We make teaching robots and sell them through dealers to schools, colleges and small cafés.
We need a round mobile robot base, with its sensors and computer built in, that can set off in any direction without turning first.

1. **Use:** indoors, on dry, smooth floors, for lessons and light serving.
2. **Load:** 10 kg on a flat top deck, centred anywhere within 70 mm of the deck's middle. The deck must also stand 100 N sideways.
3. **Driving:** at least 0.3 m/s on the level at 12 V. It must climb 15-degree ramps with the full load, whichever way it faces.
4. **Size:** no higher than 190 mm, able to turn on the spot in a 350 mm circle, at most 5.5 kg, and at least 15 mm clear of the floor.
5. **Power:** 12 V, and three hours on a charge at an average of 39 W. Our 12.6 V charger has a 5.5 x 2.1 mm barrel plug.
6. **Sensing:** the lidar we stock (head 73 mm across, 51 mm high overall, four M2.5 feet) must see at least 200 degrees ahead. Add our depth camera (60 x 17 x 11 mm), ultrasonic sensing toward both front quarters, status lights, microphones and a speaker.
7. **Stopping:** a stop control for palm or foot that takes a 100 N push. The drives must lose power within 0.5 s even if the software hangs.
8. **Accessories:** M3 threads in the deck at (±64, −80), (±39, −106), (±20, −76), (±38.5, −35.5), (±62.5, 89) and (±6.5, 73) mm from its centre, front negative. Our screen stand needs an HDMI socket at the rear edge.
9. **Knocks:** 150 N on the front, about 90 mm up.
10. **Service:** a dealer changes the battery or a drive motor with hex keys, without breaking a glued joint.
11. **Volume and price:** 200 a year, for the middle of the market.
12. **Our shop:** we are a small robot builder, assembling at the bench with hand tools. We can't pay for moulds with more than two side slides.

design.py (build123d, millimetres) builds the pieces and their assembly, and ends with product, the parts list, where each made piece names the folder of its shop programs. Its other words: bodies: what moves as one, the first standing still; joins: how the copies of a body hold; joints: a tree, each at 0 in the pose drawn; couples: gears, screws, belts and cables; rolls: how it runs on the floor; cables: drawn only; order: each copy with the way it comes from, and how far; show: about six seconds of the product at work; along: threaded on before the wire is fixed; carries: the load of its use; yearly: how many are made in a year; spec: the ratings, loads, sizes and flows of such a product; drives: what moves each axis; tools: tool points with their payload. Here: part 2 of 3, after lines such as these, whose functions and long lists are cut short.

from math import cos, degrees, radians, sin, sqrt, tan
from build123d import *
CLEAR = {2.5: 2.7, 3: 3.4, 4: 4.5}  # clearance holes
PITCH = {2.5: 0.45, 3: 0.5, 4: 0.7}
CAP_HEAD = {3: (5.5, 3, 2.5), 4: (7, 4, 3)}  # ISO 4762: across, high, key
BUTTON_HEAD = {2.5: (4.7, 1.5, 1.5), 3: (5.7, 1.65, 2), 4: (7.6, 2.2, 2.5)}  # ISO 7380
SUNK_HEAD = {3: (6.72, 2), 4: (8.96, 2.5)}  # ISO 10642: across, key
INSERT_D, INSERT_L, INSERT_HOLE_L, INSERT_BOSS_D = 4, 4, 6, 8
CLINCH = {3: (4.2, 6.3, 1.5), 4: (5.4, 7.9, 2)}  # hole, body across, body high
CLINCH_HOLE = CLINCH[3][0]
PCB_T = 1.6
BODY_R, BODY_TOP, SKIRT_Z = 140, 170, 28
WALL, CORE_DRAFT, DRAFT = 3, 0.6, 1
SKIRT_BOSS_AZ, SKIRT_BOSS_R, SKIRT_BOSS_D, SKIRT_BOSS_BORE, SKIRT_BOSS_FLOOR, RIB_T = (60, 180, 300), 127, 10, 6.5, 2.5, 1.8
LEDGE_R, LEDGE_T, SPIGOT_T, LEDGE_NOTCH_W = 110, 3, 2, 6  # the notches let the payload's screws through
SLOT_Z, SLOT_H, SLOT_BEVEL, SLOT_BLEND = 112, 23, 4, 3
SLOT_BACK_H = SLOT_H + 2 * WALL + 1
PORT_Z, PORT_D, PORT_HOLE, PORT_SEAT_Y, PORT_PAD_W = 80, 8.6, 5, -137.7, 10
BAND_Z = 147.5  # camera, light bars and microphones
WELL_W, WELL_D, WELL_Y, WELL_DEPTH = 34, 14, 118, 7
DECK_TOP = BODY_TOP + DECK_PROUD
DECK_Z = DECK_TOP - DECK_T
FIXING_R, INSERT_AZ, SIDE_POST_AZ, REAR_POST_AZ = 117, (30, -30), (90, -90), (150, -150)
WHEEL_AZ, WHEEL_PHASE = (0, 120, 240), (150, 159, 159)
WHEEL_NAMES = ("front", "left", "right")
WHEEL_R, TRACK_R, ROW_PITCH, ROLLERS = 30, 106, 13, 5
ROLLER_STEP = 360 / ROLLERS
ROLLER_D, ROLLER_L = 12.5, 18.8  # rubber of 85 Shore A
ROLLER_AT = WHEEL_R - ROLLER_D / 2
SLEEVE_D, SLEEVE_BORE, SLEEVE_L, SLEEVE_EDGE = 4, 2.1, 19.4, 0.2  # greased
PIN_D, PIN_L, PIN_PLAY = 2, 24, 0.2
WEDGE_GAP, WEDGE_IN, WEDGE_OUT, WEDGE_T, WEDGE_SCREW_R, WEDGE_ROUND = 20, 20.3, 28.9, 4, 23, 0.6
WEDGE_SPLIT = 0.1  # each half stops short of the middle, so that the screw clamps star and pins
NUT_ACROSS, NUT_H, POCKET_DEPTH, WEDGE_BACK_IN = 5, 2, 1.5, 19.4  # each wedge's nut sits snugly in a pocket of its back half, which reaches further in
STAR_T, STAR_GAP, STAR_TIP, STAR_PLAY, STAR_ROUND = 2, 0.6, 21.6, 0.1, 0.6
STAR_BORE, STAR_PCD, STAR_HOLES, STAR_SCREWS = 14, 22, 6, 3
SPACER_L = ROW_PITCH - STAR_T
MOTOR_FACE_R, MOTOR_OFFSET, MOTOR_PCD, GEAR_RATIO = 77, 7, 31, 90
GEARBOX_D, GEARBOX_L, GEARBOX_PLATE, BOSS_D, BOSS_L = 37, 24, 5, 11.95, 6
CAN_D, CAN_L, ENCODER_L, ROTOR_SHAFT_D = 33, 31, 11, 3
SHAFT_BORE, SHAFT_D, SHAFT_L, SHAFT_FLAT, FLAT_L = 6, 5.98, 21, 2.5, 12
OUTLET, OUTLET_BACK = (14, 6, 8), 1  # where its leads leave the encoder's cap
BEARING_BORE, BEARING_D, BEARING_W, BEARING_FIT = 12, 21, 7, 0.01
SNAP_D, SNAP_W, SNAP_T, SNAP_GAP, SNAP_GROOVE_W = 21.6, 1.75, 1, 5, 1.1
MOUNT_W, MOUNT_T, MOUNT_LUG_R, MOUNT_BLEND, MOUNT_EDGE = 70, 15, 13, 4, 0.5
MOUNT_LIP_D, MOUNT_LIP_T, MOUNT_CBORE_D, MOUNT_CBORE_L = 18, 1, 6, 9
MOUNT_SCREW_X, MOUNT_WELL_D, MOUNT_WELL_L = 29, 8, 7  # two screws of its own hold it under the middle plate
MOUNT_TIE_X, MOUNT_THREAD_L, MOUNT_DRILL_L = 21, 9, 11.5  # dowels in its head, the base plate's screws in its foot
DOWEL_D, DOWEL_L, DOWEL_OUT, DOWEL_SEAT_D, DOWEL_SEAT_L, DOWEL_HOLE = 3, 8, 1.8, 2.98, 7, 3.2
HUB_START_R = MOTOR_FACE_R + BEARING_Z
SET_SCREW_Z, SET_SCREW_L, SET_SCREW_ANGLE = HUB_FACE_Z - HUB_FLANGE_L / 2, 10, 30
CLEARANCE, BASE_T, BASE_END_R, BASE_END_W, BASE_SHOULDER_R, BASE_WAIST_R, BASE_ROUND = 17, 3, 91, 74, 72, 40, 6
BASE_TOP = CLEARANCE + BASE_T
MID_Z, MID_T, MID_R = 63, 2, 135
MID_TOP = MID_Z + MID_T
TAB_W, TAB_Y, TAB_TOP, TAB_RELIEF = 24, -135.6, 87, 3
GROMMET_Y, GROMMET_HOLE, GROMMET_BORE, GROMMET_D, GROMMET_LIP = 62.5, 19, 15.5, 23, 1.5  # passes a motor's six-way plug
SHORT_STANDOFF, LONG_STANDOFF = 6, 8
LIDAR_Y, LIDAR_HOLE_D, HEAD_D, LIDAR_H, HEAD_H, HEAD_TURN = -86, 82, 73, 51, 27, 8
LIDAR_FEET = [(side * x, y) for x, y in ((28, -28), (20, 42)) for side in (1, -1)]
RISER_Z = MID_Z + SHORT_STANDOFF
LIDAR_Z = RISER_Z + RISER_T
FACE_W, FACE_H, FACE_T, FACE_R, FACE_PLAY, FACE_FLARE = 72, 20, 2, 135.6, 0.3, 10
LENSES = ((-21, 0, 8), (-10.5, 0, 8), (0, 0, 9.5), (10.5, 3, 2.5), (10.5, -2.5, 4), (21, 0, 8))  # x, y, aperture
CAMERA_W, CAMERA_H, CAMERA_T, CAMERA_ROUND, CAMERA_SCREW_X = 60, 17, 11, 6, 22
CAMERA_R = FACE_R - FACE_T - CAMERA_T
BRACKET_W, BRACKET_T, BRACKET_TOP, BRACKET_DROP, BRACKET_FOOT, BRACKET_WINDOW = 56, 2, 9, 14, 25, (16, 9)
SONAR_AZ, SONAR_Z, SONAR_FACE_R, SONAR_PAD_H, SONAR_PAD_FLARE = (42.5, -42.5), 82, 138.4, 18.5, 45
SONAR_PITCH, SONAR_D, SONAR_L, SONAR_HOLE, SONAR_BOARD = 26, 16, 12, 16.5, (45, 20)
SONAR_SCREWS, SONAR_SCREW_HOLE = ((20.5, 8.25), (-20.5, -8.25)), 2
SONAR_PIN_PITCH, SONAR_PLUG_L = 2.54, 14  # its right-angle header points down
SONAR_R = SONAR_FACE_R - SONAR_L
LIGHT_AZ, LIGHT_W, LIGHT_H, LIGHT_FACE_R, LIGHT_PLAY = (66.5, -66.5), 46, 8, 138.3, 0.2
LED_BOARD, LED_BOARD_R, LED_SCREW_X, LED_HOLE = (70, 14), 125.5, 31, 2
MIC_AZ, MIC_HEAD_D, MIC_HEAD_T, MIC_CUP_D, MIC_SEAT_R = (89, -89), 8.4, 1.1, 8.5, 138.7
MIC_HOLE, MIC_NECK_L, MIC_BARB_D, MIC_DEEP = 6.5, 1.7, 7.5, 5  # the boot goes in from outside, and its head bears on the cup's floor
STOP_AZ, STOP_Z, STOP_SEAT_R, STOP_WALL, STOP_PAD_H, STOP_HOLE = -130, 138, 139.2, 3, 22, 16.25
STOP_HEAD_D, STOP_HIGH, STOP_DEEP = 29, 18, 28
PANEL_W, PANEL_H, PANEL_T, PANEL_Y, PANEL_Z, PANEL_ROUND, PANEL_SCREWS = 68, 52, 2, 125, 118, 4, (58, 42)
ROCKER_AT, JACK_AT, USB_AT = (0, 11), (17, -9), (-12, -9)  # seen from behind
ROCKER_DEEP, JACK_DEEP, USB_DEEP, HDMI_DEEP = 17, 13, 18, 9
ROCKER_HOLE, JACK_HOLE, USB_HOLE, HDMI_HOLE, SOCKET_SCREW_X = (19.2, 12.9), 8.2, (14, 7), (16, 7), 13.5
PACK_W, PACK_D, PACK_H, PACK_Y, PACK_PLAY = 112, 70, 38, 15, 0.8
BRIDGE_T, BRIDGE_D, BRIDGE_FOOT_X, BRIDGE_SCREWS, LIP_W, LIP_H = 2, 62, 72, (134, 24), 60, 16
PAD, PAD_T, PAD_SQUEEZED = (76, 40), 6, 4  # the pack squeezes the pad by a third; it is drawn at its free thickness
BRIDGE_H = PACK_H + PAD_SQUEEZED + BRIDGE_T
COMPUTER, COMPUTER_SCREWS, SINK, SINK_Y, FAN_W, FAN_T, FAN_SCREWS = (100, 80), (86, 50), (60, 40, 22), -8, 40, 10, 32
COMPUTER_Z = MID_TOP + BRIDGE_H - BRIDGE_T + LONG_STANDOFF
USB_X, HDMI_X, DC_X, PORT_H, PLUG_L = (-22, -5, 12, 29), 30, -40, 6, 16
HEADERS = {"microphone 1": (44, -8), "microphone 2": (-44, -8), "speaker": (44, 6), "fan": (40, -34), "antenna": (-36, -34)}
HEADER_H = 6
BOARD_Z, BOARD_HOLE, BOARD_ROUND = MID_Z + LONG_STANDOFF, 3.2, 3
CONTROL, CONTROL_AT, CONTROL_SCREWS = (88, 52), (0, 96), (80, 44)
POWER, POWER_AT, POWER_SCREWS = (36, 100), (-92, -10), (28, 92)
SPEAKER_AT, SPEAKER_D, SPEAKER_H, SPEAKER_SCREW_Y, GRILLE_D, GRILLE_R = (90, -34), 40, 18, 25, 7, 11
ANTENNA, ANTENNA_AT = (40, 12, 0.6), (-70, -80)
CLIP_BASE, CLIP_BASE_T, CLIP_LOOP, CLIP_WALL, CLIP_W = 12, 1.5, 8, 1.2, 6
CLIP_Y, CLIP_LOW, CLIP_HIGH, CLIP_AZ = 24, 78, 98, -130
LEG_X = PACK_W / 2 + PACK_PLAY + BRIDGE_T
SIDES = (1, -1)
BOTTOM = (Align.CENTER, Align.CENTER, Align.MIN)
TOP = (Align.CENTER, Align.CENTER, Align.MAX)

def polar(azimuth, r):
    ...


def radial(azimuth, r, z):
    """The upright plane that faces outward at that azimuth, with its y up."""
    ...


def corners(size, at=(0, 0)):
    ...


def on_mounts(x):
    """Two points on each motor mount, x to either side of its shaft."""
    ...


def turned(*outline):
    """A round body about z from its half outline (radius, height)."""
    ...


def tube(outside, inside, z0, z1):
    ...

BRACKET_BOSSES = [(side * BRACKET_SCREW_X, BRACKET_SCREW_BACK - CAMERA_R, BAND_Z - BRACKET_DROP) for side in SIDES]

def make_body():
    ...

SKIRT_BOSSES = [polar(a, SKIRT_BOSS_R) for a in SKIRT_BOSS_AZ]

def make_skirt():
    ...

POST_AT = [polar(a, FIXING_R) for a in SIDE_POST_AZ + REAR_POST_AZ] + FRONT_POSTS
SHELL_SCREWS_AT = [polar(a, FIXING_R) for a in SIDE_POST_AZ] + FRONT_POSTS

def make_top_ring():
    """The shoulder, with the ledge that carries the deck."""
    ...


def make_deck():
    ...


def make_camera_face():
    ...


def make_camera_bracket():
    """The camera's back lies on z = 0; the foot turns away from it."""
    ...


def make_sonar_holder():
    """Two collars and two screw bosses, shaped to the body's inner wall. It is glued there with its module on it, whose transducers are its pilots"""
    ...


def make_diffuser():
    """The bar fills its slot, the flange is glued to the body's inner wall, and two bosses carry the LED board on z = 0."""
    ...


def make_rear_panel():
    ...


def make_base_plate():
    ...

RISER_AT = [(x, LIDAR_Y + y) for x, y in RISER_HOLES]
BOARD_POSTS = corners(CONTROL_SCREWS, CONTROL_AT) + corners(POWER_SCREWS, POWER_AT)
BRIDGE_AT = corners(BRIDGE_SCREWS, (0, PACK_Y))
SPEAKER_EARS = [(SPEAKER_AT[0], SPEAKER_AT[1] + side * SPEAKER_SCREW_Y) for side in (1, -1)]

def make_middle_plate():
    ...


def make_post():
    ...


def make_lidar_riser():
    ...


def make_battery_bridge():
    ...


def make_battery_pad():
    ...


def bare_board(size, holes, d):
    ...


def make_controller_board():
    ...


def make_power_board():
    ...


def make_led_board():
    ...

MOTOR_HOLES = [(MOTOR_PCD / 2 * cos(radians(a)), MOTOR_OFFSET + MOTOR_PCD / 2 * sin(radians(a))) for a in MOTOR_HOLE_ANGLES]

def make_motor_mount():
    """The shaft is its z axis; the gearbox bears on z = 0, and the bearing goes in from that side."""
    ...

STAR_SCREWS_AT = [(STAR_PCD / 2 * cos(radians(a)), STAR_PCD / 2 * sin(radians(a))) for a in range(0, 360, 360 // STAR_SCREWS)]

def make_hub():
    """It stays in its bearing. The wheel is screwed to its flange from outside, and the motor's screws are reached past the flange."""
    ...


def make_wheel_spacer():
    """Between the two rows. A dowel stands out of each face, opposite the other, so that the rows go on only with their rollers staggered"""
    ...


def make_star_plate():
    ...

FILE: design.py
def wedge_outline(inner, inset):
    """The wedge between two rollers, about its screw, with the wheel's axis toward -y."""
    with BuildSketch() as outline:
        Circle(WEDGE_OUT - inset)
        with Locations((0, inner + inset)):
            Rectangle(2 * WHEEL_R, WHEEL_R, align=(Align.CENTER, Align.MIN), mode=Mode.INTERSECT)
        for side in (1, -1):
            Rectangle(WEDGE_GAP + 2 * inset, 3 * WHEEL_R, rotation=side * ROLLER_STEP / 2, mode=Mode.SUBTRACT)
        fillet(outline.vertices(), WEDGE_ROUND)
    return outline.sketch.moved(Pos(0, -WEDGE_SCREW_R))


def wedge_body(inner):
    with BuildPart() as body:
        for z in (WEDGE_SPLIT, WEDGE_T):
            with BuildSketch(Plane.XY.offset(z)):
                add(wedge_outline(inner, z * tan(radians(DRAFT))))
        loft(ruled=True)
    return body.part


def wedge_jaw(inner):
    """Two of these clamp a point of the star and the ends of two roller pins. z = 0 is the star's middle, the origin is on the screw."""
    with BuildPart() as wedge:
        add(wedge_body(inner))
        with BuildSketch():
            with Locations((0, -WEDGE_SCREW_R)):
                RegularPolygon(STAR_TIP + STAR_PLAY, ROLLERS, major_radius=False, rotation=90)
        extrude(amount=STAR_T / 2, mode=Mode.SUBTRACT)
        with Locations(*[Pos(0, -WEDGE_SCREW_R) * Rot(0, 0, side * ROLLER_STEP / 2) * Pos(0, ROLLER_AT) for side in (1, -1)]):
            Cylinder(PIN_D / 2, PIN_L + 2 * PIN_PLAY, rotation=(0, 90, 0), mode=Mode.SUBTRACT)
        Hole(CLEAR[2.5] / 2)
    return wedge.part


def make_wedge_half():
    return wedge_jaw(WEDGE_IN)


def nut_pocket():
    with BuildPart() as pocket:
        with BuildSketch(Plane.XY.offset(WEDGE_T)):
            RegularPolygon(NUT_ACROSS / 2, 6, major_radius=False)
        extrude(amount=-POCKET_DEPTH)
    return pocket.part


def make_wedge_back():
    with BuildPart() as back:
        add(wedge_jaw(WEDGE_BACK_IN))
        add(nut_pocket(), mode=Mode.SUBTRACT)
    return back.part


def make_roller():
    """Its tread is an arc of the wheel's own circle."""
    end = sqrt(WHEEL_R**2 - (ROLLER_L / 2) ** 2) - ROLLER_AT
    with BuildPart() as roller:
        with BuildSketch(Plane.XZ):
            with BuildLine():
                ThreePointArc((end, -ROLLER_L / 2), (ROLLER_D / 2, 0), (end, ROLLER_L / 2))
                Polyline((end, ROLLER_L / 2), (SLEEVE_D / 2, ROLLER_L / 2), (SLEEVE_D / 2, -ROLLER_L / 2), (end, -ROLLER_L / 2))
            make_face()
        revolve(axis=Axis.Z)
    return roller.part


def make_roller_sleeve():
    with BuildPart() as sleeve:
        Cylinder(SLEEVE_D / 2, SLEEVE_L)
        chamfer(sleeve.edges().filter_by(GeomType.CIRCLE).sort_by(Axis.Z)[-1], SLEEVE_EDGE)
        Hole(SLEEVE_BORE / 2)
    return sleeve.part


# ---------------------------------------------------------------- bought units
# The five parts of the gearmotor share one frame: the output shaft is z, the gearbox's face is z = 0.

GEARBOX_THREADS = [(MOTOR_PCD / 2 * cos(radians(a)), MOTOR_OFFSET + MOTOR_PCD / 2 * sin(radians(a))) for a in range(0, 360, 60)]
CAN_END = -GEARBOX_L - CAN_L


def make_gearbox():
    with BuildPart() as case:
        with Locations((0, MOTOR_OFFSET)):
            Cylinder(GEARBOX_D / 2, GEARBOX_L, align=TOP)
            with Locations((0, 0, -GEARBOX_PLATE)):
                Cylinder(GEARBOX_D / 2 - 1, GEARBOX_L - GEARBOX_PLATE - 2, align=TOP, mode=Mode.SUBTRACT)
            with Locations((0, 0, -GEARBOX_L)):
                Cylinder(4, 2, align=BOTTOM, mode=Mode.SUBTRACT)
        Cylinder(BOSS_D / 2, BOSS_L, align=BOTTOM)
        with Locations((0, 0, -GEARBOX_PLATE)):
            Cylinder(SHAFT_D / 2 + 0.03, GEARBOX_PLATE + BOSS_L, align=BOTTOM, mode=Mode.SUBTRACT)
        with Locations(*GEARBOX_THREADS):
            Cylinder(3 / 2, GEARBOX_PLATE, align=TOP, mode=Mode.SUBTRACT)
    return case.part


def make_output_shaft():
    with BuildPart() as shaft:
        add(turned((0, -GEARBOX_PLATE - 6), (10, -GEARBOX_PLATE - 6), (10, -GEARBOX_PLATE - 0.1), (SHAFT_D / 2, -GEARBOX_PLATE - 0.1), (SHAFT_D / 2, BOSS_L + 0.1),
                   (4, BOSS_L + 0.1), (4, BOSS_L + 0.6), (SHAFT_D / 2, BOSS_L + 0.6), (SHAFT_D / 2, SHAFT_L - 0.4), (SHAFT_D / 2 - 0.4, SHAFT_L), (0, SHAFT_L)))
        with Locations((0, -SHAFT_FLAT, SHAFT_L)):
            Box(SHAFT_BORE, 2, FLAT_L, align=(Align.CENTER, Align.MAX, Align.MAX), mode=Mode.SUBTRACT)
    return shaft.part


def make_motor_stator():
    r, bush = CAN_D / 2, ROTOR_SHAFT_D / 2 + 0.03
    with BuildPart() as stator:
        with Locations((0, MOTOR_OFFSET, CAN_END)):
            add(turned((bush, 0), (r, 0), (r, CAN_L), (bush, CAN_L), (bush, CAN_L - 3), (11.5, CAN_L - 3), (11.5, 3), (bush, 3)))
    return stator.part


def make_motor_rotor():
    """Encoder magnet, commutator, armature and pinion on one shaft."""
    r, pinion = ROTOR_SHAFT_D / 2, CAN_L + GEARBOX_L - GEARBOX_PLATE - 6.3
    with BuildPart() as rotor:
        with Locations((0, MOTOR_OFFSET, CAN_END)):
            add(turned((0, -7), (7, -7), (7, -4), (r, -4), (r, 3.1), (4, 3.1), (4, 8), (11, 8), (11, CAN_L - 5), (3, CAN_L - 5), (3, CAN_L - 3.1), (r, CAN_L - 3.1),
                       (r, CAN_L + 2), (3, CAN_L + 2), (3, pinion), (0, pinion)))
    return rotor.part


def make_encoder():
    """Hall board and cap. The motor's two wires and the encoder's lead are soldered under it, and leave on top."""
    r = CAN_D / 2
    with BuildPart() as encoder:
        with Locations((0, MOTOR_OFFSET, CAN_END)):
            add(turned((3, 0), (3, -PCB_T), (r - 1.2, -PCB_T), (r - 1.2, 1.2 - ENCODER_L), (0, 1.2 - ENCODER_L), (0, -ENCODER_L), (r - 1, -ENCODER_L), (r, 1 - ENCODER_L), (r, 0)))
        with Locations((0, MOTOR_OFFSET + r - 2, CAN_END - OUTLET_BACK)):
            Box(*OUTLET, align=(Align.CENTER, Align.MIN, Align.MAX))
    return encoder.part


def make_bearing_inner():
    return tube(14.9 / 2, BEARING_BORE / 2, 0, BEARING_W)


def make_bearing_outer():
    with BuildPart() as ring:
        add(tube(BEARING_D / 2, 15.2 / 2, 0, BEARING_W))
        chamfer(ring.edges().filter_by(GeomType.CIRCLE).group_by(SortBy.RADIUS)[-1], 0.3)
    return ring.part


def make_snap_ring():
    with BuildPart() as ring:
        add(tube(SNAP_D / 2, SNAP_D / 2 - SNAP_W, -SNAP_T, 0))
        Box(SNAP_GAP, SNAP_D, SNAP_T, align=(Align.CENTER, Align.MIN, Align.MAX), mode=Mode.SUBTRACT)
    return ring.part


LIDAR_PLATE_Z, LIDAR_MOTOR_Y, HEAD_Z = 14, 49, LIDAR_H - HEAD_H


def make_lidar_base():
    """Four pillars, the plate with the head's spindle, and the motor with its pulley."""
    with BuildPart() as base:
        with BuildSketch(Plane.XY.offset(LIDAR_PLATE_Z)):
            Circle(35)
            with Locations((0, LIDAR_MOTOR_Y)):
                Circle(12)
            with Locations(*LIDAR_FEET):
                Circle(4)
            make_hull()
        extrude(amount=4)
        with Locations(*LIDAR_FEET):
            Cylinder(3, LIDAR_PLATE_Z, align=BOTTOM)
            Cylinder(2.5 / 2, 7, align=BOTTOM, mode=Mode.SUBTRACT)
        with Locations((0, 0, LIDAR_PLATE_Z)):
            Cylinder(20, 6, align=TOP)
            Cylinder(15, HEAD_Z - LIDAR_PLATE_Z + 4, align=BOTTOM)
        with Locations((0, LIDAR_MOTOR_Y, 2)):
            Cylinder(12, LIDAR_PLATE_Z - 2, align=BOTTOM)
            Cylinder(6, HEAD_Z - 3, align=BOTTOM)
        with Locations((22, 20, LIDAR_PLATE_Z)):
            Box(12, 16, 5, align=TOP)
    return base.part


def make_lidar_head():
    """The laser looks out of the round window, the camera out of the long one; both face -y."""
    r, eye = HEAD_D / 2, 15
    with BuildPart() as head:
        Cylinder(r, HEAD_H, align=BOTTOM)
        fillet(head.edges().sort_by(Axis.Z)[-1], 3)
        Cylinder(r - 3, 5, align=TOP)
        with Locations((0, 0, -5)):
            Cylinder(15.05, 9.1, align=BOTTOM, mode=Mode.SUBTRACT)
        with BuildSketch(radial(0, 18, eye)):
            with Locations((-17.5, 0)):
                Circle(5.5)
            with Locations((18, 0)):
                SlotOverall(15, 12)
        extrude(amount=r, mode=Mode.SUBTRACT)
    return head.part


def make_camera():
    with BuildPart() as camera:
        with BuildSketch():
            RectangleRounded(CAMERA_W, CAMERA_H, CAMERA_ROUND)
        extrude(amount=CAMERA_T)
        for x, y, d in LENSES:
            with Locations((x, y, CAMERA_T)):
                Cylinder(d / 2 - 0.4, 1.6, align=BOTTOM)
                with Locations((0, 0, 1.6)):
                    Cone(d / 8, d / 4, 0.5, align=TOP, mode=Mode.SUBTRACT)
        with GridLocations(2 * CAMERA_SCREW_X, 0, 2, 1):
            Cylinder(3 / 2, 5, align=BOTTOM, mode=Mode.SUBTRACT)
        Box(12, 6, 8, align=TOP)
    return camera.part


def make_sonar_board():
    """The lead's plug is drawn on its header"""
    with BuildPart() as board:
        Box(*SONAR_BOARD, PCB_T, align=TOP)
        with Locations(*SONAR_SCREWS):
            Hole(SONAR_SCREW_HOLE / 2)
        with Locations((0, 0, -PCB_T)):
            with Locations((0, SONAR_PIN_PITCH - SONAR_BOARD[1] / 2)):
                Box(4 * SONAR_PIN_PITCH, SONAR_PIN_PITCH + SONAR_PLUG_L, SONAR_PIN_PITCH, align=(Align.CENTER, Align.MAX, Align.MAX))
            with GridLocations(24, 0, 2, 1):
                Box(4, 9, 1.6, align=TOP)
        with Locations((0, 7, 0)):
            Box(9, 4, 3, align=BOTTOM)
    return board.part


def make_transducer():
    r = SONAR_D / 2
    return turned((0, 0), (r, 0), (r, SONAR_L - 0.4), (r - 0.4, SONAR_L), (r - 1.5, SONAR_L), (r - 1.5, SONAR_L - 4), (0, SONAR_L - 4))


def make_transducer_cone():
    r = SONAR_D / 2 - 1.5
    return turned((0, 0), (r, 0), (r, 3.6), (r - 0.5, 3.6), (3.5, 2), (0, 0.8))


def make_microphone():
    """The cup's floor is z = 0."""
    neck, head, top = MIC_HOLE / 2, MIC_HEAD_D / 2, MIC_HEAD_T
    return turned((0, -MIC_DEEP), (neck - 0.3, -MIC_DEEP), (MIC_BARB_D / 2, -MIC_NECK_L - 0.5), (MIC_BARB_D / 2, -MIC_NECK_L), (neck, -MIC_NECK_L), (neck, 0), (head, 0),
                  (head, top), (head - 1, top), (head - 1.3, top - 0.5), (1.8, top - 0.1), (1, top - 0.1), (1, top - 1.5), (0, top - 1.5))


def make_battery():
    with BuildPart() as pack:
        Box(PACK_W, PACK_D, PACK_H, align=BOTTOM)
        fillet(pack.edges().filter_by(Axis.Y), 9)
    return pack.part


FAN_AT = corners((FAN_SCREWS, FAN_SCREWS), (0, SINK_Y))
PORT_Y = COMPUTER[1] / 2


def make_computer():
    """Carrier board with its sockets, and the module under a finned heat sink."""
    with BuildPart() as computer:
        add(bare_board(COMPUTER, corners(COMPUTER_SCREWS), BOARD_HOLE))
        with Locations((0, SINK_Y, PCB_T)):
            Box(SINK[0] + 10, SINK[1] + 4, 6, align=BOTTOM)
            Box(*SINK, align=BOTTOM)
            with Locations((0, 0, 10)), GridLocations(0, 4, 1, 7):
                Box(SINK[0], 2.5, SINK[2], align=BOTTOM, mode=Mode.SUBTRACT)
        with Locations(*[(x, y, PCB_T + SINK[2]) for x, y in FAN_AT]):
            Hole(3 / 2, 8)
        with Locations(*[(x, PORT_Y, PCB_T) for x in USB_X]):
            Box(15, 14, 2 * PORT_H - 2, align=(Align.CENTER, Align.MAX, Align.MIN))
        with Locations(*[(x, PORT_Y, PORT_H) for x in USB_X]):
            Box(12, 10, 4.46, align=(Align.CENTER, Align.MAX, Align.CENTER), mode=Mode.SUBTRACT)  # USB-A, 12 x 4.5, gripped by its springs
        with Locations((DC_X, PORT_Y, PCB_T), (HDMI_X, 8 - PORT_Y, PCB_T)):
            Box(11, 8, 2 * PORT_H - 2, align=(Align.CENTER, Align.MAX, Align.MIN))
        with Locations(*[(x, y, PCB_T) for x, y in HEADERS.values()]):
            Box(5, 8, HEADER_H, align=BOTTOM)
    return computer.part


def make_usb_plug():
    with BuildPart() as plug:
        Box(15, 7.5, PLUG_L, align=BOTTOM)
        fillet(plug.edges().filter_by(Axis.Z), 2)
        Box(12, 4.5, 10, align=TOP)
    return plug.part


def make_fan():
    with BuildPart() as fan:
        with BuildSketch():
            RectangleRounded(FAN_W, FAN_W, 3)
            Circle(FAN_W / 2 - 1.2, mode=Mode.SUBTRACT)
            with Locations(*corners((FAN_SCREWS, FAN_SCREWS))):
                Circle(CLEAR[3] / 2, mode=Mode.SUBTRACT)
        extrude(amount=FAN_T)
        Cylinder(10, FAN_T - 1, align=BOTTOM)
        with PolarLocations(14, 4):
            Box(11, 2, 1.5, align=BOTTOM)
        with Locations((0, 0, FAN_T / 2 + 0.5)), PolarLocations(13, 7):
            Box(8, 8, 0.8, rotation=(35, 0, 0))
    return fan.part


def make_speaker():
    """A closed box speaker; its cone looks down."""
    r = SPEAKER_D / 2
    with BuildPart() as speaker:
        with BuildSketch():
            SlotCenterToCenter(2 * SPEAKER_SCREW_Y, 9, rotation=90)
            with GridLocations(0, 2 * SPEAKER_SCREW_Y, 1, 2):
                Circle(CLEAR[3] / 2, mode=Mode.SUBTRACT)
        extrude(amount=3)
        Cylinder(r, SPEAKER_H, align=BOTTOM)
        fillet(speaker.edges().sort_by(Axis.Z)[-1], 2)
        Cone(r - 3, 6, 5, align=BOTTOM, mode=Mode.SUBTRACT)
    return speaker.part


def make_antenna():
    with BuildPart() as antenna:
        Box(*ANTENNA, align=BOTTOM)
    return antenna.part


def make_grommet():
    bore, neck, r = GROMMET_BORE / 2, GROMMET_HOLE / 2, GROMMET_D / 2
    return turned((bore, -GROMMET_LIP), (r - 1, -GROMMET_LIP), (r, 0), (neck, 0), (neck, MID_T), (r, MID_T), (r - 1, MID_T + GROMMET_LIP), (bore, MID_T + GROMMET_LIP))


def make_cable_clip():
    """A self-adhesive base on z = 0 with a latched loop; the cables run along y."""
    with BuildPart() as clip:
        Box(CLIP_BASE, CLIP_BASE, CLIP_BASE_T, align=BOTTOM)
        with BuildSketch(Plane.XZ), Locations((0, CLIP_BASE_T + CLIP_LOOP / 2)):
            RectangleRounded(CLIP_LOOP + 2 * CLIP_WALL, CLIP_LOOP + 2 * CLIP_WALL, 1 + CLIP_WALL)
            RectangleRounded(CLIP_LOOP, CLIP_LOOP, 1, mode=Mode.SUBTRACT)
        extrude(amount=CLIP_W / 2, both=True)
    return clip.part


def panel_socket(mouth, deep):
    """A panel socket with two M3 ears; the panel's back is z = 0."""
    with BuildPart() as socket:
        with BuildSketch():
            SlotOverall(2 * SOCKET_SCREW_X + 8, 10)
            with GridLocations(2 * SOCKET_SCREW_X, 0, 2, 1):
                Circle(3 / 2, mode=Mode.SUBTRACT)
        extrude(amount=-6)
        Box(19, 10, deep, align=TOP)
        Box(mouth[0] - 0.6, mouth[1] - 0.6, 1.5, align=BOTTOM)
        with Locations((0, 0, 1.5)):
            Box(mouth[0] - 2, mouth[1] - 2, 9, align=TOP, mode=Mode.SUBTRACT)
    return socket.part


def make_usb_socket():
    return panel_socket(USB_HOLE, USB_DEEP)


def make_hdmi_socket():
    return panel_socket(HDMI_HOLE, HDMI_DEEP)


def make_stop_button():
    """Its seat on the shell is z = 0. The head latches after 4 mm, and is freed by a twist."""
    head, tabs = STOP_HEAD_D / 2, 5
    with BuildPart() as button:
        add(turned((0, tabs - STOP_DEEP), (7, tabs - STOP_DEEP), (7, -10), (8, -10), (8, 0), (10, 0), (10, 3), (6, 3), (6, 8), (head, 8), (head, STOP_HIGH - 4),
                   (head - 4, STOP_HIGH - 1.5), (0, STOP_HIGH)))
        with Locations((0, 0, tabs - STOP_DEEP)), GridLocations(6, 0, 2, 1):
            Box(0.6, 2.8, tabs, align=TOP)
    return button.part


def make_stop_nut():
    with BuildPart() as nut:
        with BuildSketch():
            RegularPolygon(19 / 2, 8, major_radius=False)
            Circle(16 / 2, mode=Mode.SUBTRACT)
        extrude(amount=3)
    return nut.part


def make_main_switch():
    with BuildPart() as switch:
        Box(21, 15, 2, align=BOTTOM)
        Box(19, 12.7, 11, align=TOP)
        with BuildSketch(Plane.XZ):
            Polygon((-8.3, 2), (8.3, 2), (8.3, 5), (0, 3.4), (-8.3, 3), align=None)
        extrude(amount=5, both=True)
        with BuildSketch(Plane.XZ):
            Polygon((-10.1, -PANEL_T), (-9.5, -7), (9.5, -7), (10.1, -PANEL_T), align=None)
        extrude(amount=3, both=True)
        with Locations((0, 0, -11)), GridLocations(7, 0, 2, 1):
            Box(0.8, 4.8, 6, align=TOP)
    return switch.part


def make_charge_socket():
    return turned((0, -13), (3.25, -13), (3.25, -8), (4, -8), (4, 0), (5, 0), (5, 2), (2.8, 2), (2.8, -7), (1, -7), (1, 0), (0, 0))


# ---------------------------------------------------------------- standard parts

def shank(d, length):
    return [(0, -length), (0.38 * d, -length), (d / 2, 0.12 * d - length)]


def with_socket(body, top, key, depth):
    with BuildPart() as screw:
        add(body)
        with BuildSketch(Plane.XY.offset(top)):
            RegularPolygon(key / 2, 6, major_radius=False)
        extrude(amount=-depth, mode=Mode.SUBTRACT)
    return screw.part


def make_cap_screw(d, length):
    head, high, key = CAP_HEAD[d]
    return with_socket(turned(*shank(d, length), (d / 2, 0), (head / 2, 0), (head / 2, 0.9 * high), (0.45 * head, high), (0, high)), high, key, 0.55 * high)


def make_button_screw(d, length):
    head, high, key = BUTTON_HEAD[d]
    with BuildPart() as blank:
        with BuildSketch(Plane.XZ):
            with BuildLine():
                Polyline((0.62 * key, high), (0, high), *shank(d, length), (d / 2, 0), (head / 2, 0), (head / 2, 0.15 * high))
                RadiusArc((0.62 * key, high), (head / 2, 0.15 * high), 0.6 * head)
            make_face()
        revolve(axis=Axis.Z)
    return with_socket(blank.part, high, key, 0.6 * high)


def make_sunk_screw(d, length):
    head, key = SUNK_HEAD[d]
    return with_socket(turned(*shank(d, length), (d / 2, (d - head) / 2), (head / 2, 0), (0, 0)), 0, key, 0.42 * d)


def make_set_screw():
    return with_socket(turned(*shank(4, SET_SCREW_L), (2, 0), (0, 0)), 0, 2, 1.5)


def make_tapping_screw():
    with BuildPart() as screw:
        add(turned((0, -6), (0.15, -6), (0.85, -4.6), (0.85, 0), (1.6, 0), (1.6, 0.8), (1.1, 1.4), (0, 1.4)))
        with Locations((0, 0, 1.4)), PolarLocations(0, 2, angular_range=180):
            Box(1.7, 0.4, 0.8, align=TOP, mode=Mode.SUBTRACT)
    return screw.part


def make_nut(d, across, high):
    with BuildPart() as nut:
        with BuildSketch():
            RegularPolygon(across / 2, 6, major_radius=False)
            Circle(d / 2, mode=Mode.SUBTRACT)
        extrude(amount=high)
    return nut.part


def make_pin(d, length):
    with BuildPart() as pin:
        Cylinder(d / 2, length, align=BOTTOM)
        chamfer(pin.edges().filter_by(GeomType.CIRCLE), d / 10)
    return pin.part


def make_insert():
    return tube(INSERT_D / 2, 3 / 2, -INSERT_L, 0)


def make_standoff(length):
    return tube(CLINCH_HOLE / 2, 3 / 2, 0, length)


def make_clinch_nut(d):
    hole, across, high = CLINCH[d]
    return turned((d / 2, -0.9), (hole / 2, -0.9), (hole / 2, 0), (across / 2, 0), (across / 2, high), (d / 2, high))


# ---------------------------------------------------------------- places

FLIP = Rot(180, 0, 0)
DRIVE = [radial(a, 0, WHEEL_R).location for a in WHEEL_AZ]  # z runs out along each shaft
MOTOR = [drive * Pos(0, 0, MOTOR_FACE_R) for drive in DRIVE]
WHEEL = [drive * Rot(0, 0, phase) for drive, phase in zip(DRIVE, WHEEL_PHASE)]
HUB = [wheel * Pos(0, 0, HUB_START_R) for wheel in WHEEL]
ROW = [wheel * Pos(0, 0, TRACK_R) * side * Pos(0, 0, ROW_PITCH / 2) for wheel in WHEEL for side in (Location(), FLIP)]
ROLLER = [row * Rot(0, 0, k * ROLLER_STEP) * Pos(0, -ROLLER_AT) * Rot(0, 90, 0) for row in ROW for k in range(ROLLERS)]
WEDGE = [row * Rot(0, 0, k * ROLLER_STEP) * Pos(0, WEDGE_SCREW_R) for row in ROW for k in range(ROLLERS)]
CAMERA = radial(0, CAMERA_R, BAND_Z).location
SONAR = [radial(a, SONAR_R, SONAR_Z).location for a in SONAR_AZ]
TRANSDUCER = [sonar * Pos(side * SONAR_PITCH / 2, 0) for sonar in SONAR for side in (1, -1)]
LIGHT = [radial(a, LED_BOARD_R - PCB_T, BAND_Z).location for a in LIGHT_AZ]
MIC = [radial(a, MIC_SEAT_R, BAND_Z).location for a in MIC_AZ]
STOP = radial(STOP_AZ, STOP_SEAT_R, STOP_Z).location
PANEL = radial(180, PANEL_Y, PANEL_Z).location
PANEL_BACK = PANEL * Pos(0, 0, -PANEL_T)
WELL = Pos(0, WELL_Y, BODY_TOP - WELL_DEPTH)
COMPUTER_PLACE = Pos(0, PACK_Y, COMPUTER_Z)
PLUG = [COMPUTER_PLACE * Pos(x, PORT_Y, PORT_H) * Rot(-90, 0, 0) for x in USB_X]
ANTENNA_PLACE = Pos(*ANTENNA_AT, SLOT_Z + SLOT_BACK_H / 2)
LEG_CLIPS = [Pos(side * LEG_X, PACK_Y + y, z) * Rot(0, side * 90, 0) for side in SIDES for y, z in ((-CLIP_Y, CLIP_LOW), (CLIP_Y, CLIP_LOW), (CLIP_Y, CLIP_HIGH))]
RING_CLIP = Pos(*polar(CLIP_AZ, FIXING_R), DECK_Z - LEDGE_T) * Rot(0, 0, CLIP_AZ - 90) * FLIP

if __name__ == "__main__":
    mount, hub, star, wedge, roller, sleeve = make_motor_mount(), make_hub(), make_star_plate(), make_wedge_half(), make_roller(), make_roller_sleeve()
    spacer, wedge_back, snap_ring = make_wheel_spacer(), make_wedge_back(), make_snap_ring()
    gearbox, shaft, stator, rotor, encoder = make_gearbox(), make_output_shaft(), make_motor_stator(), make_motor_rotor(), make_encoder()
    inner_ring, outer_ring, post, diffuser, led_board = make_bearing_inner(), make_bearing_outer(), make_post(), make_diffuser(), make_led_board()
    holder, sonar_board, transducer, cone, microphone, usb_plug = make_sonar_holder(), make_sonar_board(), make_transducer(), make_transducer_cone(), make_microphone(), make_usb_plug()
    pin, dowel, insert, clinch_nut, wedge_nut = make_pin(PIN_D, PIN_L), make_pin(DOWEL_D, DOWEL_L), make_insert(), make_clinch_nut(3), make_nut(2.5, NUT_ACROSS, NUT_H)
    short_standoff, long_standoff, set_screw, tapping_screw = make_standoff(SHORT_STANDOFF), make_standoff(LONG_STANDOFF), make_set_screw(), make_tapping_screw()
    cap_3x10, cap_3x20, cap_4x40, mount_nut, clip = make_cap_screw(3, 10), make_cap_screw(3, 20), make_cap_screw(4, 40), make_clinch_nut(4), make_cable_clip()
    sunk_3x8, sunk_3x12, sunk_3x16, sunk_4x10 = make_sunk_screw(3, 8), make_sunk_screw(3, 12), make_sunk_screw(3, 16), make_sunk_screw(4, 10)
    button_2x8, button_2x10 = make_button_screw(2.5, 8), make_button_screw(2.5, 10)
    button_3x6, button_3x8, button_3x16 = make_button_screw(3, 6), make_button_screw(3, 8), make_button_screw(3, 16)
    assembly = Compound(children=[
        Location() * make_body(),  # Body-1
        Location() * make_top_ring(),  # Top ring-1
        Location() * make_skirt(),  # Skirt-1
        Pos(0, 0, DECK_Z) * make_deck(),  # Deck-1
        Pos(0, 0, CLEARANCE) * make_base_plate(),  # Base plate-1
        Pos(0, 0, MID_Z) * make_middle_plate(),  # Middle plate-1
        *[Pos(x, y, MID_TOP) * post for x, y in POST_AT],  # Post
        *[place * mount for place in MOTOR],  # Motor mount
        *[place * gearbox for place in MOTOR],  # Gearbox

        *[place * Pos(0, 0, MOTOR_FACE_R) * Rot(0, 0, SET_SCREW_ANGLE) * shaft for place in WHEEL],  # Output shaft
        *[place * stator for place in MOTOR],  # Motor stator
        *[place * rotor for place in MOTOR],  # Motor rotor
        *[place * encoder for place in MOTOR],  # Encoder
        *[place * inner_ring for place in HUB],  # Bearing inner ring
        *[place * outer_ring for place in HUB],  # Bearing outer ring
        *[place * snap_ring for place in HUB],  # Snap ring
        *[place * hub for place in HUB],  # Hub
        *[place * Pos(0, 0, TRACK_R - SPACER_L / 2) * spacer for place in WHEEL],  # Wheel spacer
        *[place * radial(SET_SCREW_ANGLE, SHAFT_FLAT + SET_SCREW_L, SET_SCREW_Z).location * set_screw for place in HUB],  # Set screw
        *[place * Pos(0, 0, -STAR_T / 2) * star for place in ROW],  # Star plate
        *[place * wedge for place in WEDGE],  # Wedge half
        *[place * Rot(0, 180, 0) * wedge_back for place in WEDGE],  # Wedge back
        *[place * roller for place in ROLLER],  # Roller
        *[place * sleeve for place in ROLLER],  # Roller sleeve
        *[place * Pos(0, 0, -PIN_L / 2) * pin for place in ROLLER],  # Roller pin
        *[place * Pos(0, 0, WEDGE_T) * button_2x10 for place in WEDGE],  # Wedge screw
        *[place * Pos(0, 0, POCKET_DEPTH - WEDGE_T) * FLIP * wedge_nut for place in WEDGE],  # Wedge nut
        *[place * Pos(x, y, STAR_T / 2) * cap_3x20 for place in ROW[::2] for x, y in STAR_SCREWS_AT],  # Star screw
        *[place * Pos(x, y, MOUNT_T - MOUNT_CBORE_L) * cap_3x10 for place in MOTOR for x, y in MOTOR_HOLES],  # Motor screw
        *[Pos(x, y, MID_Z + DOWEL_OUT - DOWEL_L) * dowel for x, y in on_mounts(MOUNT_TIE_X)],  # Dowel
        *[place * Pos(0, -STAR_PCD / 2, DOWEL_OUT - DOWEL_L - STAR_T / 2) * dowel for place in ROW],  # Dowel
        *[Pos(x, y, CLEARANCE) * FLIP * sunk_4x10 for x, y in on_mounts(MOUNT_TIE_X)],  # Base screw
        *[Pos(x, y, BASE_TOP + MOUNT_WELL_L) * FLIP * cap_4x40 for x, y in on_mounts(MOUNT_SCREW_X)],  # Mount screw
        *[Pos(x, y, MID_TOP) * mount_nut for x, y in on_mounts(MOUNT_SCREW_X)],  # Mount nut
        *[Pos(x, y, MID_Z) * FLIP * cap_3x10 for x, y in POST_AT],  # Post screw
        *[Pos(x, y, MID_Z) * short_standoff for x, y in RISER_AT],  # Riser standoff
        *[Pos(x, y, MID_Z) * long_standoff for x, y in BOARD_POSTS],  # Standoff
        *[Pos(x, y, COMPUTER_Z - LONG_STANDOFF) * long_standoff for x, y in corners(COMPUTER_SCREWS, (0, PACK_Y))],  # Standoff
        *[Pos(x, y, MID_Z) * FLIP * clinch_nut for x, y in BRIDGE_AT + SPEAKER_EARS],  # Clinch nut
        *[Pos(x, y, MID_TOP) * clinch_nut for x, y in SKIRT_BOSSES],  # Clinch nut
        radial(0, -TAB_Y - MID_T, PORT_Z).location * FLIP * mount_nut,  # Tab nut-1
        *[Pos(x, y, MID_Z - SKIRT_BOSS_FLOOR) * FLIP * button_3x8 for x, y in SKIRT_BOSSES],  # Skirt screw
        Pos(0, GROMMET_Y, MID_Z) * make_grommet(),  # Grommet-1
        *[place * clip for place in (*LEG_CLIPS, RING_CLIP)],  # Cable clip
        Pos(0, LIDAR_Y, RISER_Z) * make_lidar_riser(),  # Lidar riser-1
        Pos(0, LIDAR_Y, LIDAR_Z) * make_lidar_base(),  # Lidar base-1
        Pos(0, LIDAR_Y, LIDAR_Z + HEAD_Z) * Rot(0, 0, HEAD_TURN) * make_lidar_head(),  # Lidar head-1
        *[Pos(x, LIDAR_Y + y, RISER_Z) * FLIP * button_2x8 for x, y in LIDAR_FEET],  # Lidar screw
        *[Pos(x, y, LIDAR_Z) * button_3x6 for x, y in RISER_AT],  # Riser screw
        Pos(0, PACK_Y, MID_TOP) * make_battery(),  # Battery-1
        Pos(0, PACK_Y, MID_TOP) * make_battery_bridge(),  # Battery bridge-1
        Pos(0, PACK_Y, MID_TOP + BRIDGE_H - BRIDGE_T - PAD_T) * make_battery_pad(),  # Battery pad-1
        *[Pos(x, y, MID_TOP + BRIDGE_T) * button_3x6 for x, y in BRIDGE_AT],  # Bridge screw
        COMPUTER_PLACE * make_computer(),  # Computer-1
        COMPUTER_PLACE * Pos(0, SINK_Y, PCB_T + SINK[2]) * make_fan(),  # Fan-1
        *[COMPUTER_PLACE * Pos(x, y, PCB_T + SINK[2] + FAN_T) * button_3x16 for x, y in FAN_AT],  # Fan screw
        *[place * usb_plug for place in PLUG],  # USB plug
        Pos(*CONTROL_AT, BOARD_Z) * make_controller_board(),  # Controller board-1
        Pos(*POWER_AT, BOARD_Z) * make_power_board(),  # Power board-1
        *[Pos(x, y, BOARD_Z + PCB_T) * button_3x6 for x, y in BOARD_POSTS],  # Board screw
        *[COMPUTER_PLACE * Pos(x, y, PCB_T) * button_3x6 for x, y in corners(COMPUTER_SCREWS)],  # Board screw
        Pos(*SPEAKER_AT, MID_TOP) * make_speaker(),  # Speaker-1
        *[Pos(x, y, MID_TOP + 3) * button_3x8 for x, y in SPEAKER_EARS],  # Speaker screw
        *[Pos(*polar(a, FIXING_R), DECK_Z) * insert for a in INSERT_AZ],  # Insert
        *[Pos(boss) * insert for boss in BRACKET_BOSSES],  # Insert
        *[PANEL_BACK * Pos(x, y) * insert for x, y in corners(PANEL_SCREWS)],  # Insert
        radial(0, FACE_R - FACE_T, BAND_Z).location * make_camera_face(),  # Camera face-1
        CAMERA * make_camera(),  # Depth camera-1
        CAMERA * make_camera_bracket(),  # Camera bracket-1
        *[CAMERA * Pos(side * CAMERA_SCREW_X, 0, -BRACKET_T) * FLIP * button_3x6 for side in SIDES],  # Camera screw
        *[Pos(x, y, z + BRACKET_T) * button_3x6 for x, y, z in BRACKET_BOSSES],  # Camera screw
        *[place * holder for place in SONAR],  # Sonar holder
        *[place * sonar_board for place in SONAR],  # Sonar board
        *[place * transducer for place in TRANSDUCER],  # Transducer
        *[place * Pos(0, 0, SONAR_L - 4) * cone for place in TRANSDUCER],  # Transducer cone
        *[place * Pos(0, 0, PCB_T) * diffuser for place in LIGHT],  # Diffuser
        *[place * led_board for place in LIGHT],  # LED board
        *[place * Pos(x, y, -PCB_T) * FLIP * tapping_screw for place in SONAR for x, y in SONAR_SCREWS],  # Tapping screw
        *[place * Pos(side * LED_SCREW_X, 0) * FLIP * tapping_screw for place in LIGHT for side in SIDES],  # Tapping screw
        *[place * microphone for place in MIC],  # Microphone
        ANTENNA_PLACE * make_antenna(),  # Antenna-1
        PANEL_BACK * make_rear_panel(),  # Rear panel-1
        STOP * make_stop_button(),  # Stop button-1
        STOP * Pos(0, 0, -STOP_WALL) * FLIP * make_stop_nut(),  # Stop nut-1
        PANEL * Pos(*ROCKER_AT) * make_main_switch(),  # Main switch-1
        PANEL * Pos(*JACK_AT) * make_charge_socket(),  # Charge socket-1
        PANEL_BACK * Pos(*JACK_AT) * FLIP * make_nut(8, 13, 4),  # Socket nut-1
        PANEL_BACK * Pos(*USB_AT) * make_usb_socket(),  # USB socket-1
        WELL * Pos(0, 0, -WALL) * make_hdmi_socket(),  # HDMI socket-1
        *[PANEL * Pos(USB_AT[0] + side * SOCKET_SCREW_X, USB_AT[1]) * button_3x8 for side in SIDES],  # Socket screw
        *[WELL * Pos(side * SOCKET_SCREW_X, 0) * button_3x8 for side in SIDES],  # Socket screw
        *[PANEL * Pos(x, y) * button_3x6 for x, y in corners(PANEL_SCREWS)],  # Panel screw
        radial(0, -PORT_SEAT_Y, PORT_Z).location * make_button_screw(4, 8),  # Front screw-1
        *[Pos(x, y, DECK_Z) * sunk_3x12 for x, y in SHELL_SCREWS_AT],  # Shell screw
        *[Pos(*polar(a, FIXING_R), DECK_TOP) * sunk_3x8 for a in INSERT_AZ],  # Short deck screw
        *[Pos(*polar(a, FIXING_R), DECK_TOP) * sunk_3x16 for a in REAR_POST_AZ],  # Long deck screw
    ])


# ---------------------------------------------------------------- product

def named(piece, *numbers):
    return [f"{piece}-{n}" for n in numbers]


def batch(piece, count, index=0, after=0):
    """The index-th lot of count copies of a piece."""
    return named(piece, *range(after + index * count + 1, after + (index + 1) * count + 1))


def point(place, x=0, y=0, z=0):
    return [round(v, 3) for v in (place * Pos(x, y, z)).position]


def way(place, x=0, y=0, z=1):
    return [round(v, 6) for v in (place * Pos(x, y, z)).position - place.position]


def put(copies, direction=None, travel=20):
    step = {"put": [copies] if isinstance(copies, str) else copies}
    return {**step, "from": list(direction), "travel": travel} if direction else step


def put_inside(copies, place, back=20, end=1):
    """Brought in through the body's upper (1) or lower (-1) end, then moved outward to its place on the wall."""
    return {**put(copies), "path": [[back * v for v in way(place, z=-1)], [0, 0, end * 60]]}


def made(folder, material, finish):
    return {"folder": folder, "material": material, "finish": finish}


def bought(name, finish, grams=None, material=None, threads=None):
    given = {"bought": name, "finish": finish, "grams": grams, "material": material, "threads": threads}
    return {key: value for key, value in given.items() if value is not None}


def thread(d, places, z0, z1, male=False, pitch=None):
    return [{"male": male, "d": d, "pitch": pitch or PITCH[d], "from": [x, y, z0], "to": [x, y, z1]} for x, y in places]


UP, DOWN, FRONT, REAR = (0, 0, 1), (0, 0, -1), (0, -1, 0), (0, 1, 0)
GEARMOTOR = f"brushed DC motor 12 V 12 W with {GEAR_RATIO}:1 spur gearbox 37D and 11-pulse Hall encoder"
BEARING = f"double-row angular contact ball bearing 3801-2RS, {BEARING_BORE} x {BEARING_D} x {BEARING_W}"
LIDAR = "triangulation lidar 12 m with spin motor, 5 V 2 W, USB"
SONAR_UNIT = "ultrasonic ranging module HC-SR04 5 V"
STOP_UNIT = f"latching stop button 16 mm, head {STOP_HEAD_D} mm, NC 24 V 3 A, with nut"
WHITE, BLACK, BRIGHT = "#f1f2f4 plastic", "blackened steel", "stainless steel"
ALUMINIUM, SHEET = "aluminium 6061-T6", "aluminium 5052-H32"
SOCKET_EARS = [(side * SOCKET_SCREW_X, 0) for side in SIDES]

pieces = {
    "Body": made("body", "ABS", WHITE),
    "Top ring": made("top_ring", "ABS", WHITE),
    "Skirt": made("skirt", "ABS", WHITE),
    "Sonar holder": made("sonar_holder", "PA12", "white plastic"),
    "Deck": made("deck", ALUMINIUM, "#5f626b paint"),  # a warning against leaning on it is printed on the paint
    "Base plate": made("base_plate", ALUMINIUM, "aluminium"),
    "Middle plate": made("middle_plate", "steel DC01", "zinc steel"),
    "Post": made("post", ALUMINIUM, "aluminium"),
    "Motor mount": made("motor_mount", ALUMINIUM, "aluminium"),
    "Hub": made("hub", ALUMINIUM, "aluminium"),
    "Wheel spacer": made("wheel_spacer", ALUMINIUM, "aluminium"),
    "Star plate": made("star_plate", ALUMINIUM, "aluminium"),
    "Wedge half": made("wedge_half", "PA6-GF30", "#26272b plastic"),
    "Wedge back": made("wedge_back", "PA6-GF30", "#26272b plastic"),
    "Roller": made("roller", "rubber NR", "black rubber"),
    "Roller sleeve": made("roller_sleeve", "brass C360", "brass"),
    "Lidar riser": made("lidar_riser", SHEET, "aluminium"),
    "Battery bridge": made("battery_bridge", SHEET, "aluminium"),
    "Battery pad": made("battery_pad", "foam", "black foam"),
    "Camera face": made("camera_face", "acrylic", "#222328 plastic"),
    "Camera bracket": made("camera_bracket", SHEET, "aluminium"),
    "Diffuser": made("diffuser", "resin", "#10eaf4 plastic"),  # the resin is opal, and has this colour when lit
    "Rear panel": made("rear_panel", SHEET, "#f1f2f4 paint"),
    "Controller board": made("controller_board", "FR4", "green plastic"),
    "Power board": made("power_board", "FR4", "green plastic"),
    "LED board": made("led_board", "FR4", "white plastic"),
    "Gearbox": bought(GEARMOTOR, "steel", 78, threads=thread(3, GEARBOX_THREADS, 0, -GEARBOX_PLATE)),
    "Output shaft": bought(GEARMOTOR, "steel", 17),
    "Motor stator": bought(GEARMOTOR, "zinc steel", 66),
    "Motor rotor": bought(GEARMOTOR, "copper", 40),
    "Encoder": bought(GEARMOTOR, "black plastic", 8),
    "Bearing inner ring": bought(BEARING, "steel", 3),
    "Bearing outer ring": bought(BEARING, "steel", 5),
    "Snap ring": {**bought(f"snap ring for bores SB {BEARING_D}", BLACK, 0.8, "spring steel"), "flexible": True},
    "Lidar base": bought(LIDAR, "black plastic", 110, threads=thread(2.5, LIDAR_FEET, 0, 7)),
    "Lidar head": {**bought(LIDAR, "#24262b plastic", 60), "inside": "#050506 plastic"},
    "Depth camera": bought("stereo depth camera with colour sensor, 5 V 2.5 W, USB", "#62656d plastic", 30, threads=thread(3, [(side * CAMERA_SCREW_X, 0) for side in SIDES], 0, 5)),
    "Sonar board": bought(SONAR_UNIT, "blue plastic", 4),
    "Transducer": bought(SONAR_UNIT, "aluminium", 2),
    "Transducer cone": bought(SONAR_UNIT, "black plastic", 0.3),
    "Microphone": bought("electret microphone 4 mm in a snap-in rubber boot", "black rubber", 1, "rubber"),
    "Battery": bought("Li-ion battery pack 3S4P 12 V 12 Ah with 15 A protection board and thermistor", "#1c2230 plastic", 620),
    "Computer": bought("single-board computer 15 W for a 12 V battery (9 to 20 V in), with heat sink, Wi-Fi and audio", "#2b2f33 plastic", 190, threads=thread(3, FAN_AT, PCB_T + SINK[2], PCB_T + SINK[2] - 8)),
    "Fan": bought("fan 40 x 10, 5 V 0.8 W", "black plastic", 14),
    "USB plug": bought("USB-A plug, moulded on its lead", "black plastic", 6),
    "Speaker": bought("box speaker 40 mm, 4 ohm 3 W", "black plastic", 35),
    "Antenna": bought("self-adhesive Wi-Fi antenna", "black plastic", 1),
    "Grommet": bought(f"rubber grommet for a {GROMMET_HOLE} mm hole", "black rubber", 1, "rubber"),
    "Cable clip": bought("self-adhesive nylon wire saddle, 8 mm", "white plastic", 0.5, "PA6"),
    "Stop button": bought(STOP_UNIT, "red plastic", 23, threads=thread(16, [(0, 0)], 0, -10, True, 1)),
    "Stop nut": bought(STOP_UNIT, "black plastic", 1, threads=thread(16, [(0, 0)], 0, 3, False, 1)),
    "Main switch": bought("snap-in rocker switch 19 x 13, 12 V 16 A", "black plastic", 5, "PA6"),
    "Charge socket": {"bought": "JACK 5.5x2.1"},
    "Socket nut": {"bought": "ISO4035 M8x1"},
    "USB socket": bought("USB-A panel socket with lead", "black plastic", 10, threads=thread(3, SOCKET_EARS, 0, -6)),
    "HDMI socket": bought("HDMI panel socket with angled lead", "#c9c2bb plastic", 10, threads=thread(3, SOCKET_EARS, 0, -6)),
    "Roller pin": {"bought": f"ISO2338 {PIN_D}x{PIN_L}"},
    "Dowel": {"bought": f"ISO2338 {DOWEL_D}x{DOWEL_L}"},
    "Insert": {"bought": "INSERT M3x4"},
    "Clinch nut": {"bought": "CLINCH M3"},
    "Tab nut": {"bought": "CLINCH M4"},
    "Mount nut": {"bought": "CLINCH M4"},
    "Standoff": {"bought": f"STANDOFF M3x{LONG_STANDOFF}"},
    "Riser standoff": {"bought": f"STANDOFF M3x{SHORT_STANDOFF}"},
    # The set, wedge, star, motor, mount, post and base screws go in with medium thread-locker
    "Set screw": bought(f"ISO4026 M4x{SET_SCREW_L}", BLACK),
    "Wedge screw": bought("ISO7380 M2.5x10", BLACK),
    "Wedge nut": bought("ISO4032 M2.5", BLACK),
    "Star screw": bought("ISO4762 M3x20", BRIGHT),
    "Motor screw": bought("ISO4762 M3x10", BRIGHT),
    "Post screw": bought("ISO4762 M3x10", BRIGHT),
    "Mount screw": bought("ISO4762 M4x40", BRIGHT),
    "Base screw": bought("ISO10642 M4x10", BRIGHT),
    "Lidar screw": bought("ISO7380 M2.5x8", BRIGHT),
    **{f"{use} screw": bought("ISO7380 M3x6", BRIGHT) for use in ("Riser", "Bridge", "Board", "Camera", "Panel")},
    **{f"{use} screw": bought("ISO7380 M3x8", BRIGHT) for use in ("Speaker", "Socket", "Skirt")},
    "Fan screw": bought("ISO7380 M3x16", BRIGHT),
    "Tapping screw": bought("TAPPING 1.7x6", BRIGHT),
    "Front screw": bought("ISO7380 M4x8", BLACK),
    "Shell screw": bought("ISO10642 M3x12", BRIGHT),
    "Short deck screw": bought("ISO10642 M3x8", BLACK),
    "Long deck screw": bought("ISO10642 M3x16", BLACK),
}

bodies = {"chassis": ["Middle plate-1"], "lidar head": ["Lidar head-1"]}
joints = [{"name": "lidar spin", "type": "hinge", "on": "chassis", "moves": "lidar head", "at": [0, LIDAR_Y, LIDAR_Z + HEAD_Z], "axis": UP}]
drives = [{"joint": "lidar spin", "by": ["Lidar base-1", "Lidar head-1"], "rated": 0.01, "peak": 0.02, "speed": 3600, "brake": False}]
joins, couples, order = [], [], []
for w, side in enumerate(WHEEL_NAMES):
    n, wheel, out, inward = w + 1, f"{side} wheel", way(DRIVE[w]), way(DRIVE[w], z=-1)
    per_wheel = 2 * ROLLERS
    wheel_dowels = batch("Dowel", 2, w, 2 * len(WHEEL_AZ))
    bodies[wheel] = [f"{piece}-{n}" for piece in ("Hub", "Wheel spacer", "Output shaft", "Bearing inner ring", "Set screw")] + batch("Star plate", 2, w) + batch("Star screw", STAR_SCREWS, w)
    bodies[wheel] += [c for piece in ("Wedge half", "Wedge back", "Roller pin", "Wedge screw", "Wedge nut") for c in batch(piece, per_wheel, w)] + wheel_dowels
    bodies[f"{side} rotor"] = [f"Motor rotor-{n}"]
    joints += [{"name": wheel, "type": "hinge", "on": "chassis", "moves": wheel, "at": point(DRIVE[w], z=TRACK_R), "axis": out},
               {"name": f"{side} rotor", "type": "hinge", "on": "chassis", "moves": f"{side} rotor", "at": point(MOTOR[w], 0, MOTOR_OFFSET, CAN_END + CAN_L / 2), "axis": out}]
    couples.append({"follows": f"{side} rotor", "drive": wheel, "ratio": GEAR_RATIO, "between": [f"Motor rotor-{n}", f"Output shaft-{n}"], "unit": True})
    # Winding 2.2 ohm, 0.63 N m at the wheel for each ampere over 0.2. On the level: 107 rpm (0.34 m/s). Rated: 1 N m at 1.8 A and 77 rpm, with 7 W lost in the winding.
    # Peak: 1.6 N m at the bridge's limit of 2.9 A. With 10 kg on 15 degrees the hardest-worked wheel needs 0.89 N m, rolling losses included, and 1.3 N m to speed up at 0.5 m/s2.
    drives.append({"joint": wheel, "by": [f"Gearbox-{n}", f"Output shaft-{n}"], "rated": 1.0, "peak": 1.6, "speed": 640, "brake": False})
    joins += [[f"Bearing outer ring-{n}", f"Motor mount-{n}", "press"], [f"Bearing inner ring-{n}", f"Hub-{n}", "press"], [f"Snap ring-{n}", f"Motor mount-{n}", "snap"]]
    joins += [[c, f"Motor mount-{n}", "press"] for c in batch("Dowel", 2, w)] + [[c, f"Wheel spacer-{n}", "press"] for c in wheel_dowels]
    for r in (2 * w, 2 * w + 1):
        face, back, rollers = way(ROW[r]), way(ROW[r], z=-1), []
        for k in range(r * ROLLERS, (r + 1) * ROLLERS):
            name, tread, core = f"roller {k + 1}", f"Roller-{k + 1}", f"Roller sleeve-{k + 1}"
            bodies[name] = [tread, core]
            joins.append([tread, core, "overmould"])
            joints.append({"name": name, "type": "hinge", "on": wheel, "moves": name, "at": point(ROLLER[k]), "axis": way(ROLLER[k])})
            order.append({"group": name, "steps": [put(core), put(tread, way(ROLLER[k]), PIN_L), put(f"Roller pin-{k + 1}", way(ROLLER[k]), PIN_L + 2)]})
            rollers.append(put(f"@{name}", face, 15))
        # A row is built lying on its back halves, whose pockets hold the nuts, so that the screws need no spanner
        order.append({"group": f"row {r + 1}", "steps": [
            put(batch("Wedge back", ROLLERS, r)), put(batch("Wedge nut", ROLLERS, r), back, 8), put(f"Star plate-{r + 1}", face, 10), *rollers,
            put(batch("Wedge half", ROLLERS, r), face, 12), put(batch("Wedge screw", ROLLERS, r), face, 15)]})
    order.append({"group": f"{side} spacer", "steps": [put(f"Wheel spacer-{n}"), put(wheel_dowels[0], out, 10), put(wheel_dowels[1], inward, 10)]})
    # The bearing is pressed in by its outer ring. A sleeve through the open bore backs its inner ring while the hub is pressed in, so no force crosses the balls.
    order.append({"group": f"{side} drive", "steps": [
        put(f"Motor mount-{n}"), put(batch("Dowel", 2, w), UP, 10), put([f"Bearing outer ring-{n}", f"Bearing inner ring-{n}"], inward, 20),
        put(f"Hub-{n}", out, 15), put(f"Snap ring-{n}", inward, 12),
        put([f"{piece}-{n}" for piece in ("Gearbox", "Output shaft", "Motor stator", "Motor rotor", "Encoder")], inward, 25),
        put(f"Set screw-{n}", way(HUB[w], *polar(SET_SCREW_ANGLE, 1), 0), 15), put(batch("Motor screw", len(MOTOR_HOLES), w), out, 25),
        put(f"@row {2 * w + 2}", out, 25), put(f"@{side} spacer", out, 20), put(f"@row {2 * w + 1}", out, 15), put(batch("Star screw", STAR_SCREWS, w), out, 25)]})

joins += [[c, "Middle plate-1", "press"] for c in batch("Riser standoff", 4) + batch("Standoff", 8) + batch("Clinch nut", 9) + batch("Mount nut", 6) + ["Tab nut-1"]]
joins += [[c, "Battery bridge-1", "press"] for c in batch("Standoff", 4, 2)]
joins += [[c, "Top ring-1", "press"] for c in batch("Insert", 2)]
joins += [[c, "Body-1", "press"] for c in batch("Insert", 6, 0, 2)] + [[c, "Body-1", "snap"] for c in batch("Microphone", 2)]
# Antenna, clips and pad are self-adhesive
joins += [[c, "Body-1", "glue"] for c in ["Top ring-1", "Antenna-1"] + batch("Diffuser", 2) + batch("Sonar holder", 2)]
joins += [[c, "Computer-1", "press"] for c in batch("USB plug", len(USB_X))]
joins += [[c, "Battery bridge-1", "glue"] for c in batch("Cable clip", len(LEG_CLIPS))] + [[f"Cable clip-{len(LEG_CLIPS) + 1}", "Top ring-1", "glue"]]
joins += [["Camera face-1", "Depth camera-1", "glue"], ["Battery pad-1", "Battery bridge-1", "glue"], ["Main switch-1", "Rear panel-1", "snap"], ["Grommet-1", "Middle plate-1", "snap"]]

order += [
    {"group": "lidar", "steps": [put("Lidar riser-1"), put(["Lidar base-1", "Lidar head-1"], UP), put(batch("Lidar screw", 4), DOWN)]},
    {"group": "middle plate", "steps": [
        put("Middle plate-1"), put(batch("Riser standoff", 4) + batch("Standoff", 8) + batch("Clinch nut", 6), DOWN, 12), put(batch("Clinch nut", 3, 2) + batch("Mount nut", 6), UP, 8),
        put("Tab nut-1", REAR, 8), put("Grommet-1", UP, 8)]},
    {"group": "bridge", "steps": [
        put("Battery bridge-1"), put(batch("Standoff", 4, 2), DOWN, 50), put("Battery pad-1", DOWN, 50),
        *[put(batch("Cable clip", 3, k), (side, 0, 0)) for k, side in enumerate(SIDES)]]},
    {"group": "camera", "steps": [put("Camera bracket-1"), put("Depth camera-1", FRONT), put(batch("Camera screw", 2), REAR, 30), put("Camera face-1", FRONT)]},
    {"group": "rear panel", "steps": [
        put("Rear panel-1"), put(["Main switch-1", "Charge socket-1"], REAR, 35), put(["Socket nut-1", "USB socket-1"], FRONT, 35),
        put(batch("Socket screw", 2), REAR)]},
    {"group": "top ring", "steps": [
        put("Top ring-1"), put(batch("Insert", 2), UP), put(["HDMI socket-1", f"Cable clip-{len(LEG_CLIPS) + 1}"], DOWN), put(batch("Socket screw", 2, 1), UP)]},
    # The small boards are screwed to their holders on the bench
    *[{"group": f"sonar {k + 1}", "steps": [
        put(f"Sonar holder-{k + 1}"), put([f"Sonar board-{k + 1}", *batch("Transducer", 2, k), *batch("Transducer cone", 2, k)], way(place, z=-1)),
        put(batch("Tapping screw", 2, k), way(place, z=-1), 10)]} for k, place in enumerate(SONAR)],
    *[{"group": f"light {k + 1}", "steps": [
        put(f"Diffuser-{k + 1}"), put(f"LED board-{k + 1}", way(place, z=-1), 10), put(batch("Tapping screw", 2, k + 2), way(place, z=-1), 10)]} for k, place in enumerate(LIGHT)],
